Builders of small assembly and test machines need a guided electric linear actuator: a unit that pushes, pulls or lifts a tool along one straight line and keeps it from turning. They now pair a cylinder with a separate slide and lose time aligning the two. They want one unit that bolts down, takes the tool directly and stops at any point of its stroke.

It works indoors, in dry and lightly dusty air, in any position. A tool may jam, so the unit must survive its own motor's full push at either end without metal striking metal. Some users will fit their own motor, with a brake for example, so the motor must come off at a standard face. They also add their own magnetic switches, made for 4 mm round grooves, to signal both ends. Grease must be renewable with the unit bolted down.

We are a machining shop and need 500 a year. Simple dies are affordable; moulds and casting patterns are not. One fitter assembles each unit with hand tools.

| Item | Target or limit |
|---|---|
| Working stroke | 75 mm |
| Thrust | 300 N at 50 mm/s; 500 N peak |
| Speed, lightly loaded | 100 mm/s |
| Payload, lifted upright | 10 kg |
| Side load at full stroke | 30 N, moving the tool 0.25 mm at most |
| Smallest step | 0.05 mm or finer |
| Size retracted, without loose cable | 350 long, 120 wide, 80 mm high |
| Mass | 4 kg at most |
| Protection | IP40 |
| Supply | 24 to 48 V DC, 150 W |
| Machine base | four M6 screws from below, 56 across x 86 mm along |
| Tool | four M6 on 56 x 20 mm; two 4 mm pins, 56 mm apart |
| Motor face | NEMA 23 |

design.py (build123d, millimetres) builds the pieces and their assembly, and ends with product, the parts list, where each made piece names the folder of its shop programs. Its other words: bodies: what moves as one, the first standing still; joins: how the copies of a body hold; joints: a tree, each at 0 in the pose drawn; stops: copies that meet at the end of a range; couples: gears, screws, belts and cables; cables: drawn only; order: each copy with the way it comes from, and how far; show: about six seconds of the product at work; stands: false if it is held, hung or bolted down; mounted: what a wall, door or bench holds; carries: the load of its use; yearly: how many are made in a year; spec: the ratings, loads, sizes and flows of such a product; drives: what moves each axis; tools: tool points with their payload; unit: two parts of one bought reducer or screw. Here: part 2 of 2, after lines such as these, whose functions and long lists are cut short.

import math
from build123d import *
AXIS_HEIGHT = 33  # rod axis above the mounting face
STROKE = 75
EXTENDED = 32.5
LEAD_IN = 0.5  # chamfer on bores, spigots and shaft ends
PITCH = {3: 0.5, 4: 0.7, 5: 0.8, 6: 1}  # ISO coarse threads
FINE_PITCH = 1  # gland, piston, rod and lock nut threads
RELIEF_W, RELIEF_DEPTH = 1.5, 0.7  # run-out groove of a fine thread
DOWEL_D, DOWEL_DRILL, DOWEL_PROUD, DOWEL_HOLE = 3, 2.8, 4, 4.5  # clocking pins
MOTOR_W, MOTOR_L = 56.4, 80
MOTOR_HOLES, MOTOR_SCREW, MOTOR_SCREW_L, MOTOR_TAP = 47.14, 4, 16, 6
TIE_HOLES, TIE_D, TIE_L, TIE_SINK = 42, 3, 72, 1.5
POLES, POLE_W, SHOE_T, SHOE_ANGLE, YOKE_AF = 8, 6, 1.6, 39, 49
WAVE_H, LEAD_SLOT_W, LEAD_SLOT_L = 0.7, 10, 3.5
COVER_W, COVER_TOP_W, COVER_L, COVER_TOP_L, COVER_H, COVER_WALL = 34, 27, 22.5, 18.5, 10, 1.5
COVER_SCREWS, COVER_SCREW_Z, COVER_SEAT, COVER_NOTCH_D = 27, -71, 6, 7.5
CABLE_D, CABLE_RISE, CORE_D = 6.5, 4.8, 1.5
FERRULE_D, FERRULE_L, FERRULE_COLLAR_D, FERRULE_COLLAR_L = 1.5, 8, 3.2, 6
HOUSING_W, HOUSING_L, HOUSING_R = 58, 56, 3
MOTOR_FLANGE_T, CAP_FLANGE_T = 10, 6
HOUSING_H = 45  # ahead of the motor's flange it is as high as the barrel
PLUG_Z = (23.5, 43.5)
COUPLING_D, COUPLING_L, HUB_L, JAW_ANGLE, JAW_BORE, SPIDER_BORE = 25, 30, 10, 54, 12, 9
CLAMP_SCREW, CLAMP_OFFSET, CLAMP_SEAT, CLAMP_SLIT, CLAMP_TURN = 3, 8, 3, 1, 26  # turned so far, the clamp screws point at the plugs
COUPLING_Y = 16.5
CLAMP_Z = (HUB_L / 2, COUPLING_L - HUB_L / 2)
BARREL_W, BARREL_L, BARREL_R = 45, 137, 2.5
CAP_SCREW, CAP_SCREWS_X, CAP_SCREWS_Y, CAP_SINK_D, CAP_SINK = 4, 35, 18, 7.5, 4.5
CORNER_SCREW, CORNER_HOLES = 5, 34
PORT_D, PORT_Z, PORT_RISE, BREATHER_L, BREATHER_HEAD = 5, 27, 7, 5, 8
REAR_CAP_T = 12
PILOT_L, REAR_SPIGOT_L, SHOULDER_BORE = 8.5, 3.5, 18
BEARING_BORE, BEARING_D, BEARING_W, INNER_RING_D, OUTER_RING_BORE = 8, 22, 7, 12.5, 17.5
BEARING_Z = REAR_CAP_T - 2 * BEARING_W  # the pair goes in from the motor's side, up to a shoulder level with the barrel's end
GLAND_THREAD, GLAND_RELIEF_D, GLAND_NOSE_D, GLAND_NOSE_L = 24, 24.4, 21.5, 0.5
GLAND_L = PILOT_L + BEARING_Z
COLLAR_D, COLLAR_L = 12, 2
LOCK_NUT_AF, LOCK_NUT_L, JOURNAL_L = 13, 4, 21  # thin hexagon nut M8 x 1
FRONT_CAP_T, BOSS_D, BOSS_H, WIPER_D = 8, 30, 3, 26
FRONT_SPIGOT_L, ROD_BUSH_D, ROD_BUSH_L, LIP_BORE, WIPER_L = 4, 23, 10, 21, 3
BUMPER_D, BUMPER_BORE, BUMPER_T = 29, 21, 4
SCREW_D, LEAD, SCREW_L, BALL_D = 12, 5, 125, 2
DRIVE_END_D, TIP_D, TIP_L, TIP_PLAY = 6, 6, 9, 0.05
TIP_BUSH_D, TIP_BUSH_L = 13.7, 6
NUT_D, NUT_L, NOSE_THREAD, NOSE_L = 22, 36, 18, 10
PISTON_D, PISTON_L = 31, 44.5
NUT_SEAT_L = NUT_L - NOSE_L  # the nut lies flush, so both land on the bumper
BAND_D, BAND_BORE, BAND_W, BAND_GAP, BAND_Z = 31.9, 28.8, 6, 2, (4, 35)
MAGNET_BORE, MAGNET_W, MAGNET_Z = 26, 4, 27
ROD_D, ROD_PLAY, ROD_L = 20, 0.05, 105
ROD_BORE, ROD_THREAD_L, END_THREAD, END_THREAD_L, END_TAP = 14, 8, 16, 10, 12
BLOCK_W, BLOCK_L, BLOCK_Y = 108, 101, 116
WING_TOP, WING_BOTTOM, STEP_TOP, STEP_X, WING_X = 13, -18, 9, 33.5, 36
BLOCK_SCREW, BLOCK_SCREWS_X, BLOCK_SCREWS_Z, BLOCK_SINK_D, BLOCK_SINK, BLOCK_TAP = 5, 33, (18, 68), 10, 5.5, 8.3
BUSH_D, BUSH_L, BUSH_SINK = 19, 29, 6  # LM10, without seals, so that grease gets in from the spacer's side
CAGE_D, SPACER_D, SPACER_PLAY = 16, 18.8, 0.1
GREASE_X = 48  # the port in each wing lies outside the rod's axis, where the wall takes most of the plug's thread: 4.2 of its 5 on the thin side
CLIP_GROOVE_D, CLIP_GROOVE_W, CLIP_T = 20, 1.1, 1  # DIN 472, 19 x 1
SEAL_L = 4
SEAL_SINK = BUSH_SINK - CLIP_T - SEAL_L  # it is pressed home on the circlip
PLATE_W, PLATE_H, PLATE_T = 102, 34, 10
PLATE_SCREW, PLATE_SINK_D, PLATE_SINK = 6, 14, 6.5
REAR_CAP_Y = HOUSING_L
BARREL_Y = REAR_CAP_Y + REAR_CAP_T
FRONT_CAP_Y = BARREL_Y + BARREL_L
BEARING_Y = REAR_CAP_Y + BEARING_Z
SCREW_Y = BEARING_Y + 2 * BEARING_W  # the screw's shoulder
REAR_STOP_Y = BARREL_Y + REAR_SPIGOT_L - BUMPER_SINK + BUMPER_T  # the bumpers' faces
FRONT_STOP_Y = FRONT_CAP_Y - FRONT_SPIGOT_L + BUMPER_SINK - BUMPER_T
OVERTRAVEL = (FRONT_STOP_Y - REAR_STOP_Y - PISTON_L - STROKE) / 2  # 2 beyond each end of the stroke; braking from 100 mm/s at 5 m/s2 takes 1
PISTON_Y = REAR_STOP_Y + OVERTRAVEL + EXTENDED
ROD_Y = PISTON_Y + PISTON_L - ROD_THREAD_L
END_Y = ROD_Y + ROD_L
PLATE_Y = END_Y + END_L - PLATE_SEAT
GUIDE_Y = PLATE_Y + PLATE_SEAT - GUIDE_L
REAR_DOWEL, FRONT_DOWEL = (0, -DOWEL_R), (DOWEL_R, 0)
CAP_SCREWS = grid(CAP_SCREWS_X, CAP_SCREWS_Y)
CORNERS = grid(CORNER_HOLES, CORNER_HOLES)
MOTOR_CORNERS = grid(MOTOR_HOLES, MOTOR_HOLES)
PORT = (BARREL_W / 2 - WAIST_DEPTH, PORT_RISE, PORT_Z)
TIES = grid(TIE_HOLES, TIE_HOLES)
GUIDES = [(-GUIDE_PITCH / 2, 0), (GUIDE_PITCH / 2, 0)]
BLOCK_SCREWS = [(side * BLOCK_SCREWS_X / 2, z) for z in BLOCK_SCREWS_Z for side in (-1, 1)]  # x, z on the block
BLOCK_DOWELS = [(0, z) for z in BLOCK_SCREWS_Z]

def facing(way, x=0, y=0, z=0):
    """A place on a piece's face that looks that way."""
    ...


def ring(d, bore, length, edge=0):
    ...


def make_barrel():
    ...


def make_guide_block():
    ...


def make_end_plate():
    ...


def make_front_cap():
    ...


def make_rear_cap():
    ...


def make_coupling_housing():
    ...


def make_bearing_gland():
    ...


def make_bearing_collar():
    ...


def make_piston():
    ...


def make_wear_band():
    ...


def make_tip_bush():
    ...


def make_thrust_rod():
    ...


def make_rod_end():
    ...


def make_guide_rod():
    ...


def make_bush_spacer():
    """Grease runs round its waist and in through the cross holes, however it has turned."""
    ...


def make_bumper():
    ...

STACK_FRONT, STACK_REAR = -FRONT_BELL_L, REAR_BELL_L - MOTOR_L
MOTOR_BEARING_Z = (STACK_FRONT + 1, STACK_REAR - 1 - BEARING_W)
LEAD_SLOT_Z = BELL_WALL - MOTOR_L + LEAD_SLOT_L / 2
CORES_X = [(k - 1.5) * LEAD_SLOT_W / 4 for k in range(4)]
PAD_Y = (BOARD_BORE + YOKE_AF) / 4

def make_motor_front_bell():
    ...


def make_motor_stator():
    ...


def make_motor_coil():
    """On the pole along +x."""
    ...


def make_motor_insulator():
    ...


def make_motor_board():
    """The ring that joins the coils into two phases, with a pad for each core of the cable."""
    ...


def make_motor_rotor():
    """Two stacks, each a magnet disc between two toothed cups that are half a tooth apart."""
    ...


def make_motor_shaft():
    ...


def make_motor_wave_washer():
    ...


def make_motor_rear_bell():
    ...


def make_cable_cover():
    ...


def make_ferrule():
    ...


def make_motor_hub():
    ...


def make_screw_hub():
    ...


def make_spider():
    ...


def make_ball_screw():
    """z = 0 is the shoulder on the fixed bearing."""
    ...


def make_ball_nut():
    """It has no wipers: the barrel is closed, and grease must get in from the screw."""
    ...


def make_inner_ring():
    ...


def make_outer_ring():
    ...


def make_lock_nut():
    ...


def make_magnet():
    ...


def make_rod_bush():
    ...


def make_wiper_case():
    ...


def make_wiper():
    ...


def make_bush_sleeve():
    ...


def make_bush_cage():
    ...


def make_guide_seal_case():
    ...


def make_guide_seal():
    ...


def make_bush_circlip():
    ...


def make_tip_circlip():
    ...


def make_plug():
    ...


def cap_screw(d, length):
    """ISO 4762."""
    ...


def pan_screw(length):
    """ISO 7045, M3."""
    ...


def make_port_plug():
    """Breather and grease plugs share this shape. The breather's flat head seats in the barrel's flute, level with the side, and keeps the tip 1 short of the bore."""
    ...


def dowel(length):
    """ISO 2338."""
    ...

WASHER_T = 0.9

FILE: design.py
def make_spring_washer():
    """Pressed flat. It is on the screw before the thread is rolled, and can't fall off."""
    with BuildPart() as washer:
        add(ring(7.6, 4.1, WASHER_T))
        Box(7.6, 0.4, WASHER_T, align=(Align.MIN, Align.CENTER, Align.MIN), mode=Mode.SUBTRACT)
    return washer.part


# ---------------------------------------------------------------- the product

def at(y, x=0, up=0):
    """The place of a piece whose z runs along the rod; x and up as on the piece."""
    return Plane((-x, y, AXIS_HEIGHT + up), x_dir=(-1, 0, 0), z_dir=(0, 1, 0)).location


def copies(name, count):
    return [f"{name}-{k + 1}" for k in range(count)]


def thread(male, d, pitch, start, end, x=0, y=0):
    return {"male": male, "d": d, "pitch": pitch, "from": [x, y, start], "to": [x, y, end]}


CABLE_Z = AXIS_HEIGHT + MOTOR_W / 2 + CABLE_RISE
CABLE_START, LYING = COVER_L - MOTOR_L - 5 * COVER_WALL, CABLE_D / 2 + 0.5
CABLE_PATH = [([0, CABLE_START, CABLE_Z], [0, 1, 0]), ([0, COVER_L - MOTOR_L + 4, CABLE_Z], [0, 1, 0]), ([-7, -25, 72], [-0.5, 0.85, 0.2]), ([-39, -12, 75], [-1, 0, -0.1]),
              ([-88, -26, 53], [-0.7, -0.45, -0.55]), ([-108, -57, 23], [0, -0.8, -0.6]), ([-94, -104, LYING], [0.4, -0.9, 0]), ([-60, -127, LYING], [1, 0, 0])]
SLEEVE_END, FERRULE_X, FERRULE_PITCH = [-38, CABLE_PATH[-1][0][1], LYING], -8, 6
FERRULES_Y = [SLEEVE_END[1] + (k - 1.5) * FERRULE_PITCH for k in range(4)]
CORE_COLOURS = ["black", "green", "red", "blue"]  # A+, A-, B+, B-

if __name__ == "__main__":
    cap_screw_front, cap_screw_rear, motor_screw = cap_screw(CAP_SCREW, 12), cap_screw(CAP_SCREW, 16), cap_screw(MOTOR_SCREW, MOTOR_SCREW_L)
    housing_screw, block_screw, plate_screw, clamp_screw = cap_screw(CORNER_SCREW, 16), cap_screw(BLOCK_SCREW, 12), cap_screw(PLATE_SCREW, 12), cap_screw(CLAMP_SCREW, 10)
    tie_screw, cover_screw, short_dowel, washer = pan_screw(TIE_L), pan_screw(10), dowel(2 * DOWEL_PROUD), make_spring_washer()
    inner_ring, outer_ring, coil, insulator, ferrule = make_inner_ring(), make_outer_ring(), make_motor_coil(), make_motor_insulator(), make_ferrule()
    sleeve, cage, circlip, spacer, guide_rod = make_bush_sleeve(), make_bush_cage(), make_bush_circlip(), make_bush_spacer(), make_guide_rod()
    band, bumper, plug, guide_seal, guide_seal_case = make_wear_band(), make_bumper(), make_plug(), make_guide_seal(), make_guide_seal_case()
    port_plug = make_port_plug()
    wiper_place = at(FRONT_CAP_Y + FRONT_CAP_T + BOSS_H - WIPER_L)
    seal_places = [at(BLOCK_Y + z, x) * facing(way) for z, way in ((SEAL_SINK + SEAL_L, "rear"), (BLOCK_L - SEAL_SINK - SEAL_L, "front")) for x, _ in GUIDES]
    coupling = at(COUPLING_Y) * Rot(0, 0, CLAMP_TURN)
    bush_y = (BLOCK_Y + BUSH_SINK, BLOCK_Y + BLOCK_L - BUSH_SINK - BUSH_L)
    assembly = Compound(children=[
        at(BLOCK_Y) * make_guide_block(),  # Guide block-1
        at(BARREL_Y) * make_barrel(),  # Barrel-1
        at(REAR_CAP_Y) * make_rear_cap(),  # Rear cap-1
        at(FRONT_CAP_Y) * make_front_cap(),  # Front cap-1
        at(0) * make_coupling_housing(),  # Coupling housing-1
        *[at(REAR_CAP_Y + CAP_SINK, x, y) * facing("rear") * cap_screw_rear for x, y in CAP_SCREWS],  # Rear cap screw
        *[at(FRONT_CAP_Y + FRONT_CAP_T - CAP_SINK, x, y) * cap_screw_front for x, y in CAP_SCREWS],  # Front cap screw
        *[at(HOUSING_L - CAP_FLANGE_T, x, y) * facing("rear") * housing_screw for x, y in CORNERS],  # Housing screw
        *[at(MOTOR_FLANGE_T, x, y) * washer for x, y in MOTOR_CORNERS],  # Spring washer
        *[at(MOTOR_FLANGE_T + WASHER_T, x, y) * motor_screw for x, y in MOTOR_CORNERS],  # Motor screw
        *[at(BLOCK_Y + z, x, BLOCK_SINK - AXIS_HEIGHT) * facing("bottom") * block_screw for x, z in BLOCK_SCREWS],  # Block screw
        at(REAR_CAP_Y - DOWEL_PROUD, *REAR_DOWEL) * dowel(REAR_CAP_T + 2 * DOWEL_PROUD),  # Long dowel-1
        at(FRONT_CAP_Y - DOWEL_PROUD, *FRONT_DOWEL) * short_dowel,  # Dowel-1
        *[at(BLOCK_Y + z, x, -BARREL_W / 2 - DOWEL_PROUD) * facing("top") * short_dowel for x, z in BLOCK_DOWELS],  # Dowel
        *[at(z, 0, HOUSING_H / 2) * facing("top") * plug for z in PLUG_Z],  # Plug
        at(BARREL_Y) * facing("left", *PORT) * port_plug,  # Breather-1
        *[at(BLOCK_Y + BLOCK_L / 2, side * GREASE_X, WING_TOP) * facing("top") * port_plug for side in (-1, 1)],  # Grease plug
        at(REAR_STOP_Y - BUMPER_T) * bumper,  # Bumper-1
        at(FRONT_STOP_Y) * bumper,  # Bumper-2
        at(FRONT_STOP_Y + BUMPER_T) * make_rod_bush(),  # Rod bush-1
        wiper_place * make_wiper_case(),  # Wiper case-1
        wiper_place * make_wiper(),  # Wiper-1
        *[at(BEARING_Y + k * BEARING_W) * outer_ring for k in range(2)],  # Screw bearing outer ring
        *[at(BEARING_Y + k * BEARING_W) * inner_ring for k in range(2)],  # Screw bearing inner ring
        at(BEARING_Y) * facing("rear") * make_bearing_gland(),  # Bearing gland-1
        at(BEARING_Y - COLLAR_L) * make_bearing_collar(),  # Bearing collar-1
        at(BEARING_Y - COLLAR_L - LOCK_NUT_L) * make_lock_nut(),  # Lock nut-1
        at(SCREW_Y) * make_ball_screw(),  # Ball screw-1
        at(SCREW_Y + SCREW_L) * make_tip_bush(),  # Tip bush-1
        at(SCREW_Y + SCREW_L + TIP_BUSH_L + 2 * TIP_PLAY) * make_tip_circlip(),  # Tip circlip-1
        at(PISTON_Y) * make_ball_nut(),  # Ball nut-1
        at(PISTON_Y) * make_piston(),  # Piston-1
        *[at(PISTON_Y + z) * band for z in BAND_Z],  # Wear band
        at(PISTON_Y + MAGNET_Z) * make_magnet(),  # Magnet ring-1
        at(ROD_Y) * make_thrust_rod(),  # Thrust rod-1
        at(END_Y) * Rot(0, 0, -20) * make_rod_end(),  # Rod end-1
        at(PLATE_Y) * make_end_plate(),  # End plate-1
        *[at(PLATE_Y + PLATE_T - PLATE_SINK, x) * plate_screw for x, _ in (*GUIDES, (0, 0))],  # Plate screw
        *[at(GUIDE_Y, x) * guide_rod for x, _ in GUIDES],  # Guide rod
        *[at(y, x) * sleeve for y in bush_y for x, _ in GUIDES],  # Ball bush
        *[at(y + LEAD_IN, x) * cage for y in bush_y for x, _ in GUIDES],  # Ball bush cage
        *[at(bush_y[0] + BUSH_L + SPACER_PLAY / 2, x) * spacer for x, _ in GUIDES],  # Bush spacer
        *[at(y, x) * circlip for y in (bush_y[0] - CLIP_T, bush_y[1] + BUSH_L) for x, _ in GUIDES],  # Bush circlip
        *[place * guide_seal_case for place in seal_places],  # Guide seal case
        *[place * guide_seal for place in seal_places],  # Guide seal
        coupling * make_motor_hub(),  # Motor hub-1
        coupling * Pos(0, 0, HUB_L) * make_spider(),  # Spider-1
        coupling * Pos(0, 0, COUPLING_L) * make_screw_hub(),  # Screw hub-1
        *[coupling * facing("top", CLAMP_OFFSET, CLAMP_SEAT, z) * clamp_screw for z in CLAMP_Z],  # Clamp screw
        at(0) * make_motor_front_bell(),  # Motor front bell-1
        at(0) * make_motor_stator(),  # Motor stator-1
        at(0) * make_motor_rear_bell(),  # Motor rear bell-1
        *[at(0) * Rot(0, 0, k * 360 / POLES) * coil for k in range(POLES)],  # Motor coil
        at(STACK_FRONT) * insulator,  # Motor insulator-1
        at(STACK_REAR) * facing("rear") * insulator,  # Motor insulator-2
        at(0) * make_motor_board(),  # Motor board-1
        at(0) * make_motor_rotor(),  # Motor rotor-1
        at(0) * make_motor_shaft(),  # Motor shaft-1
        *[at(z) * outer_ring for z in MOTOR_BEARING_Z],  # Motor bearing outer ring
        *[at(z) * inner_ring for z in MOTOR_BEARING_Z],  # Motor bearing inner ring
        at(MOTOR_BEARING_Z[1] - WAVE_H) * make_motor_wave_washer(),  # Motor wave washer-1
        *[at(TIE_SINK - MOTOR_L, x, y) * facing("rear") * tie_screw for x, y in TIES],  # Motor tie screw
        at(0) * make_cable_cover(),  # Cable cover-1
        *[at(COVER_SCREW_Z, side * COVER_SCREWS / 2, MOTOR_W / 2 + COVER_SEAT) * facing("top") * cover_screw for side in (-1, 1)],  # Cover screw
        *[Location((FERRULE_X, y, FERRULE_COLLAR_D / 2), (0, 90, 0)) * ferrule for y in FERRULES_Y],  # Ferrule
    ])

ANODISED = "#dddbdc satin anodised aluminium"
MOTOR = "NEMA 23 hybrid stepper motor 57 x 80, 1.8 deg, 2 N m, 4 A, 48 V, tapped face, D shaft 8 x 25, with cable cover"
BALL_SCREW = "ball screw and nut 12 x 5, C7, thread 125 long, nut 22 x 36 with M18 x 1 nose and spanner slots, 6.1 kN"
COUPLING = "clamping jaw coupling 25 x 30, bores 8 and 6, 5 N m"
ANGULAR = "angular contact ball bearing 708 AC, 8 x 22 x 7, matched for back-to-back preload"
BALL_BUSH = "linear ball bearing LM10, without seals, 10 x 19 x 29, 372 N"
WIPER = "steel-cased rod wiper 20 x 26 x 3, press-in"
GUIDE_SEAL = "steel-cased springless lip seal 10 x 19 x 4, press-in"
CAPTIVE_SCREW = "socket cap screw M4 x 16 with captive spring washer, DIN 6900-3"
MOTOR_TURNING = ["Motor rotor-1", "Motor shaft-1", *copies("Motor bearing inner ring", 2)]
MOTOR_STILL = ["Motor front bell-1", "Motor stator-1", "Motor rear bell-1", *copies("Motor coil", POLES), *copies("Motor insulator", 2), "Motor board-1",
               *copies("Motor bearing outer ring", 2), "Motor wave washer-1", *copies("Motor tie screw", 4), "Cable cover-1", *copies("Cover screw", 2)]
COUPLING_PARTS = ["Motor hub-1", "Spider-1", "Screw hub-1"]
CLAMP_WAY = [math.sin(math.radians(CLAMP_TURN)), 0, math.cos(math.radians(CLAMP_TURN))]
HOME, OUT = -EXTENDED, STROKE - EXTENDED  # the ends of the working stroke
STALL = 2300  # newtons: the motor's holding torque through the screw
FORE, AFT, ABOVE, BELOW, RIGHT, LEFT = [0, 1, 0], [0, -1, 0], [0, 0, 1], [0, 0, -1], [1, 0, 0], [-1, 0, 0]


def made(folder, material, finish, **more):
    return {"folder": folder, "material": material, "finish": finish, **more}


def bought(name, material, finish, grams, **more):
    return {"bought": name, "material": material, "finish": finish, "grams": grams, **more}


def clamp_thread(way):
    return {"male": False, "d": CLAMP_SCREW, "pitch": PITCH[CLAMP_SCREW], "from": [CLAMP_OFFSET, -CLAMP_SLIT / 2, way * HUB_L / 2], "to": [CLAMP_OFFSET, -CLAMP_OFFSET, way * HUB_L / 2]}


def put(names, way, travel):
    return {"put": [names] if isinstance(names, str) else names, "from": way, "travel": travel}


def into_pockets(back, *names):
    """The lower and the upper screws go into the housing's pockets sideways, then along their holes."""
    return [{"put": [f"{name}-{k}" for name in names], "path": [[0, back, 0], [0, 0, way * 25]]} for k, way in ((1, -1), (2, -1), (3, 1), (4, 1))]


product = {
    "name": "Guided in-line electric cylinder, 75 mm stroke",
    "yearly": 500,
    "pieces": {
        "Guide block": made("guide_block", "aluminium 6063-T6", ANODISED),
        "Barrel": made("barrel", "aluminium 6063-T6", ANODISED),
        "Rear cap": made("rear_cap", "aluminium 6061-T6", ANODISED, threads=[thread(False, GLAND_THREAD, FINE_PITCH, -PILOT_L, BEARING_Z - RELIEF_W)]),
        "Front cap": made("front_cap", "aluminium 6061-T6", ANODISED),
        "Coupling housing": made("coupling_housing", "aluminium 6061-T6", ANODISED),
        "End plate": made("end_plate", "aluminium 6061-T6", ANODISED),
        "Bearing gland": made("bearing_gland", "free-cutting steel 11SMnPb30", "blackened steel", threads=[thread(True, GLAND_THREAD, FINE_PITCH, GLAND_NOSE_L, GLAND_L)]),
        "Bearing collar": made("bearing_collar", "steel C45", "blackened steel"),
        "Piston": made("piston", "aluminium 6061-T6", "aluminium", threads=[thread(False, NOSE_THREAD, FINE_PITCH, NUT_SEAT_L, PISTON_L)]),
        "Wear band": made("wear_band", "acetal (POM)", "white plastic", flexible=True),
        "Tip bush": made("tip_bush", "acetal (POM)", "white plastic"),
        "Thrust rod": made("thrust_rod", "steel C45", "chrome", threads=[thread(True, NOSE_THREAD, FINE_PITCH, 0, ROD_THREAD_L - RELIEF_W), thread(False, END_THREAD, FINE_PITCH, ROD_L, ROD_L - END_TAP)]),
        "Rod end": made("rod_end", "stainless steel 303", "stainless steel", threads=[thread(True, END_THREAD, FINE_PITCH, -END_THREAD_L, -RELIEF_W)]),
        "Guide rod": made("guide_rod", "hardened shaft steel", "chrome"),
        "Bush spacer": made("bush_spacer", "aluminium 6061-T6", "aluminium"),
        "Bumper": made("bumper", "TPU", "black rubber"),
        "Rear cap screw": {"bought": "ISO4762 M4x16", "finish": "stainless steel"},
        "Front cap screw": {"bought": "ISO4762 M4x12", "finish": "stainless steel"},
        "Housing screw": {"bought": "ISO4762 M5x16", "finish": "stainless steel"},
        "Block screw": {"bought": "ISO4762 M5x12", "finish": "stainless steel"},
        "Plate screw": {"bought": "ISO4762 M6x12", "finish": "stainless steel"},
        "Long dowel": {"bought": "ISO2338 3x20"},
        "Dowel": {"bought": "ISO2338 3x8"},
        "Motor screw": bought(CAPTIVE_SCREW, "stainless steel 304", "stainless steel", 2.4, threads=[thread(True, MOTOR_SCREW, PITCH[MOTOR_SCREW], -2 * WASHER_T, -MOTOR_SCREW_L)]),
        "Spring washer": bought(CAPTIVE_SCREW, "stainless spring steel 301", "stainless steel", 0.2),
        "Plug": bought("hole plug 10 mm, domed head 13, panel 0.8 to 3.2", "PA66", "white plastic", 0.44, flexible=True),
        "Breather": bought("breather plug M5 x 5 with sintered filter, flat socket head 8 x 1", "brass", "nickel-plated brass", 1, threads=[thread(True, PORT_D, PITCH[PORT_D], 0, -BREATHER_L)]),
        "Grease plug": bought("screw plug M5 x 5, flat socket head 8 x 1", "brass", "nickel-plated brass", 1.1, threads=[thread(True, PORT_D, PITCH[PORT_D], 0, -BREATHER_L)]),
        "Rod bush": bought("wrapped composite bush 20 x 23 x 10", "mild steel strip with sintered bronze and PTFE lining", "tin-plated steel", 7.6),
        "Wiper case": bought(WIPER, "steel DC01", "blackened steel", 1.1),
        "Wiper": bought(WIPER, "polyurethane rubber", "black rubber", 0.4),
        "Magnet ring": bought("split piston magnet ring for bore 32, rubber-bonded ferrite", "rubber NBR", "dark grey rubber", 3),  # its rubber is filled with ferrite
        "Screw bearing outer ring": bought(ANGULAR, "bearing steel", "ground steel", 8.5),
        "Screw bearing inner ring": bought(ANGULAR, "bearing steel", "ground steel", 3.5),
        "Lock nut": {"bought": "ISO4035 M8x1"},
        "Ball screw": bought(BALL_SCREW, "bearing steel", "bright steel", 115, threads=[thread(True, SCREW_D, LEAD, 0, SCREW_L), thread(True, BEARING_BORE, FINE_PITCH, -JOURNAL_L, -2 * BEARING_W - LEAD_IN)]),
        "Ball nut": bought(BALL_SCREW, "bearing steel", "grey steel", 63, threads=[thread(False, SCREW_D, LEAD, 0, NUT_L), thread(True, NOSE_THREAD, FINE_PITCH, NUT_SEAT_L + RELIEF_W, NUT_L)]),
        "Tip circlip": bought("shaft circlip DIN 471 6 x 0.7, groove 5.7 x 0.8", "spring steel", "blackened spring steel", 0.12, flexible=True),
        "Ball bush": bought(BALL_BUSH, "bearing steel", "ground steel", 18),
        "Ball bush cage": bought(BALL_BUSH, "bearing steel balls in an open retainer", "black plastic", 12),
        "Guide seal case": bought(GUIDE_SEAL, "steel DC01", "blackened steel", 1.2),
        "Guide seal": bought(GUIDE_SEAL, "rubber NBR", "black rubber", 0.8),
        "Bush circlip": bought("bore circlip DIN 472 19 x 1, groove 20 x 1.1", "spring steel", "blackened spring steel", 0.8, flexible=True),
        "Motor hub": bought(COUPLING, "aluminium 7075-T6", "aluminium", 14, threads=[clamp_thread(1)]),
        "Screw hub": bought(COUPLING, "aluminium 7075-T6", "aluminium", 15, threads=[clamp_thread(-1)]),
        "Spider": bought(COUPLING, "polyurethane rubber", "red plastic", 2.3),
        "Clamp screw": {"bought": "ISO4762 M3x10"},
        "Motor front bell": bought(MOTOR, "die-cast aluminium", "black paint", 52, threads=[thread(False, MOTOR_SCREW, PITCH[MOTOR_SCREW], 0, -MOTOR_TAP, x, y) for x, y in MOTOR_CORNERS]),
        "Motor stator": bought(MOTOR, "laminated steel", "black paint", 560),
        "Motor rear bell": bought(MOTOR, "die-cast aluminium", "black paint", 55),
        "Motor coil": bought(MOTOR, "copper", "copper", 11),
        "Motor insulator": bought(MOTOR, "PA6-GF30", "white plastic", 2.5),
        "Motor board": bought(MOTOR, "FR4", "green plastic", 3),
        "Motor rotor": bought(MOTOR, "laminated steel with neodymium magnets", "grey steel", 330),
        "Motor shaft": bought(MOTOR, "stainless steel 303", "ground steel", 53),
        "Motor bearing outer ring": bought(MOTOR, "bearing steel", "ground steel", 8.5),
        "Motor bearing inner ring": bought(MOTOR, "bearing steel", "ground steel", 3.5),
        "Motor wave washer": bought(MOTOR, "spring steel", "blackened spring steel", 0.3),
        "Motor tie screw": bought(MOTOR, "steel", "zinc steel", 4.3),
        "Cable cover": bought(MOTOR, "PA6-GF30", "black plastic", 6),
        "Cover screw": bought(MOTOR, "steel", "zinc steel", 0.9),
        "Ferrule": bought("wire end ferrule terminal 0.75 mm2, 9 A, for the driver's terminal block", "tinned copper", "tin-plated steel", 0.1),
    },
    "bodies": {
        "frame": ["Guide block-1", "Barrel-1"],
        "slide": ["Ball nut-1", "Piston-1", *copies("Wear band", 2), "Magnet ring-1", "Thrust rod-1", "Rod end-1", "End plate-1",
                  *copies("Plate screw", 3), *copies("Guide rod", 2)],
        "spindle": ["Ball screw-1", *copies("Screw bearing inner ring", 2), "Bearing collar-1", "Lock nut-1", "Tip bush-1", "Tip circlip-1", *COUPLING_PARTS,
                    *copies("Clamp screw", 2), *MOTOR_TURNING],
    },
    "joins": [
        # The dowels are a light drive fit, m6 in H7; what keeps them in is the part that covers them
        ["Long dowel-1", "Rear cap-1", "press"], ["Dowel-1", "Front cap-1", "press"], ["Dowel-2", "Guide block-1", "press"], ["Dowel-3", "Guide block-1", "press"],
        ["Rod bush-1", "Front cap-1", "press"], ["Wiper case-1", "Front cap-1", "press"],
        *[[case, "Guide block-1", "press"] for case in copies("Guide seal case", 4)],
        ["Plug-1", "Coupling housing-1", "snap"], ["Plug-2", "Coupling housing-1", "snap"],
        ["Bumper-1", "Rear cap-1", "glue"], ["Bumper-2", "Front cap-1", "glue"],
        # Medium threadlocker holds each thread that reversing torque could undo. Ball nut, thrust rod and rod end are tightened by their slots
        # and flats to 20 N m: ten times the motor's torque, and a preload of 6.5 kN against 2.3 kN at stall.
        ["Bearing gland-1", "Rear cap-1", "glue"], ["Lock nut-1", "Ball screw-1", "glue"], ["Ball nut-1", "Piston-1", "glue"],
        ["Thrust rod-1", "Piston-1", "glue"], ["Rod end-1", "Thrust rod-1", "glue"],
        ["Plate screw-1", "Guide rod-1", "glue"], ["Plate screw-2", "Guide rod-2", "glue"], ["Plate screw-3", "Rod end-1", "glue"],
        ["Motor hub-1", "Motor shaft-1", "clamp"], ["Screw hub-1", "Ball screw-1", "clamp"],
    ],
    "joints": [
        {"name": "stroke", "type": "slide", "on": "frame", "moves": "slide", "at": [0, FRONT_CAP_Y, AXIS_HEIGHT], "axis": FORE, "range": [HOME - OVERTRAVEL, OUT + OVERTRAVEL]},
        {"name": "screw", "type": "hinge", "on": "frame", "moves": "spindle", "at": [0, BEARING_Y + BEARING_W, AXIS_HEIGHT], "axis": FORE},
    ],
    "couples": [{"follows": "screw", "drive": "stroke", "ratio": -360 / LEAD, "between": ["Ball screw-1", "Ball nut-1"], "unit": True}],
    "stops": [
        {"joint": "stroke", "at": HOME - OVERTRAVEL, "between": ["Piston-1", "Bumper-1"]},
        {"joint": "stroke", "at": OUT + OVERTRAVEL, "between": ["Piston-1", "Bumper-2"]},
    ],
    # With drag, 300 N asks 0.37 N m and 500 N asks 0.54; the motor is good for 1 N m to 600 rpm (50 mm/s) and 0.67 at 1200.
    # The screw doesn't lock itself: with the current cut, 10 kg upright turns it with 0.07 N m against about 0.1 of drag, and may sink onto the bumper.
    # So every unit for upright or sloping work must have a motor with a spring-applied brake on the same NEMA 23 face; whether one fits the free length and mass is still open.
    "drives": [{"joint": "stroke", "by": ["Motor stator-1", "Motor rotor-1"], "rated": 300, "peak": 500, "speed": 100, "brake": False}],
    # 10 kg is lifted upright; across the rod the limit at full stroke is 30 N. The machine guards the gap between plate and block.
    "tools": [{"on": "End plate-1", "at": [0, PLATE_Y + PLATE_T, AXIS_HEIGHT], "payload_kg": 10}],
    # Supply: one fused rail, 24 to 48 V DC and 150 W, feeds the step driver in the machine's cabinet; the machine's stop button cuts that rail.
    # Motor: phases A (black, green) and B (red, blue), 4 A each, run from the driver's terminals through the 4 x 0.75 mm2 cable to the ring board.
    # There is no brake, encoder or fan. Home and limit switches are the user's: they sit in the barrel's slots, and the piston's magnet trips them
    # at HOME and OUT, which leaves the overtravel to brake in.
    "cables": [
        {"d": CABLE_D, "finish": "#343536 rubber", "through": [["frame", p, way] for p, way in CABLE_PATH]},
        {"d": CABLE_D + 1, "finish": "black rubber", "through": [["frame", *CABLE_PATH[-1]], ["frame", SLEEVE_END, RIGHT]]},
        *[{"d": CORE_D, "finish": f"{colour} plastic", "through": [
            ["frame", [x / 2, CABLE_START, CABLE_Z], AFT],
            ["frame", [x, LEAD_SLOT_Z, AXIS_HEIGHT + MOTOR_W / 2 - 1], BELOW],
            ["frame", [x, LEAD_SLOT_Z, AXIS_HEIGHT + PAD_Y], BELOW]]} for x, colour in zip(CORES_X, CORE_COLOURS)],
        *[{"d": CORE_D, "finish": f"{colour} plastic", "through": [
            ["frame", [SLEEVE_END[0], SLEEVE_END[1] + across / 2, LYING], RIGHT],
            ["frame", [FERRULE_X, y, FERRULE_COLLAR_D / 2], RIGHT]]} for across, y, colour in zip(CORES_X, FERRULES_Y, CORE_COLOURS)],
    ],
    "order": [
        put("Rear cap-1", ABOVE, 60),
        put("Long dowel-1", FORE, 25),
        put(["Screw bearing outer ring-2", "Screw bearing inner ring-2"], AFT, 30),
        put(["Screw bearing outer ring-1", "Screw bearing inner ring-1"], AFT, 25),
        put("Bumper-1", FORE, 10),
        {"group": "drive", "steps": [  # built aside, where the spanners reach the nut's slots and all flats
            put(["Ball screw-1", "Ball nut-1"], ABOVE, 40),
            put("Piston-1", FORE, 105),
            put("Magnet ring-1", FORE, 75),
            put("Wear band-2", FORE, 65),
            put("Wear band-1", AFT, 90),
            put("Tip bush-1", FORE, 15),
            put("Tip circlip-1", FORE, 10),
            put("Thrust rod-1", FORE, 65),
            put("Rod end-1", FORE, 20)]},
        put("@drive", FORE, 50),
        put("Bearing collar-1", AFT, 25),
        put("Lock nut-1", AFT, 20),
        put("Bearing gland-1", AFT, 25),
        put("Barrel-1", FORE, 200),
        put(copies("Rear cap screw", 4), AFT, 40),
        put("Breather-1", LEFT, 12),
        {"group": "front cap", "steps": [put("Front cap-1", ABOVE, 60), put("Rod bush-1", AFT, 15), put(["Wiper case-1", "Wiper-1"], FORE, 10), put("Dowel-1", AFT, 12), put("Bumper-2", AFT, 10)]},
        put("@front cap", FORE, 70),
        put(copies("Front cap screw", 4), FORE, 70),
        put("Coupling housing-1", AFT, 25),
        *into_pockets(-18, "Housing screw"),
        {"group": "coupling", "steps": [put(COUPLING_PARTS, ABOVE, 30), put(copies("Clamp screw", 2), CLAMP_WAY, 22)]},
        put("@coupling", AFT, 55),
        put(MOTOR_STILL + MOTOR_TURNING, AFT, 35),
        *into_pockets(18, "Motor screw", "Spring washer"),  # driven from the front through the cap flange's notches, before the guide goes on
        put(copies("Plug", 2), ABOVE, 15),  # after both hubs are clamped through the key holes
        {"group": "guide", "steps": [
            put("Guide block-1", ABOVE, 60),
            put(["Dowel-2", "Dowel-3"], ABOVE, 45),
            put(["Bush circlip-1", "Bush circlip-2"], AFT, 12),
            *[put([f"Ball bush-{k}", f"Ball bush cage-{k}"], FORE, 100) for k in (1, 2)],
            put(copies("Bush spacer", 2), FORE, 72),
            *[put([f"Ball bush-{k}", f"Ball bush cage-{k}"], FORE, 40) for k in (3, 4)],
            put(["Bush circlip-3", "Bush circlip-4"], FORE, 12),
            *[put([f"Guide seal case-{k}", f"Guide seal-{k}"], way, 10) for k, way in ((1, AFT), (2, AFT), (3, FORE), (4, FORE))]]},
        put("@guide", BELOW, 50),
        put(copies("Block screw", 4), BELOW, 25),
        put(copies("Guide rod", 2), FORE, 190),
        put("End plate-1", FORE, 15),
        put(copies("Plate screw", 3), FORE, 25),
        put(copies("Grease plug", 2), ABOVE, 12),  # after the bushes are greased; the tips reach into the spacers' waists
        put(copies("Ferrule", 4), RIGHT, 20),
    ],
    "show": [
        {"move": {"stroke": HOME}, "seconds": 0.8},
        {"move": {"stroke": OUT}, "seconds": 2},
        {"move": {"stroke": HOME}, "seconds": 2},
        {"move": {"stroke": 0}, "seconds": 1},
    ],
    "stands": False,
    "mounted": ["Guide block-1"],
    "carries": [{"on": ["End plate-1"], "newtons": 300, "way": AFT}, {"on": ["End plate-1"], "newtons": 30}],
    "spec": {"grams": 3600, "volts": 48, "watts": 150, "ip": 40,
             "mates": [["Coupling housing-1", "NEMA 23"]],
             "loads": [{"on": "End plate-1", "newtons": STALL, "way": way} for way in (AFT, FORE)]},
}
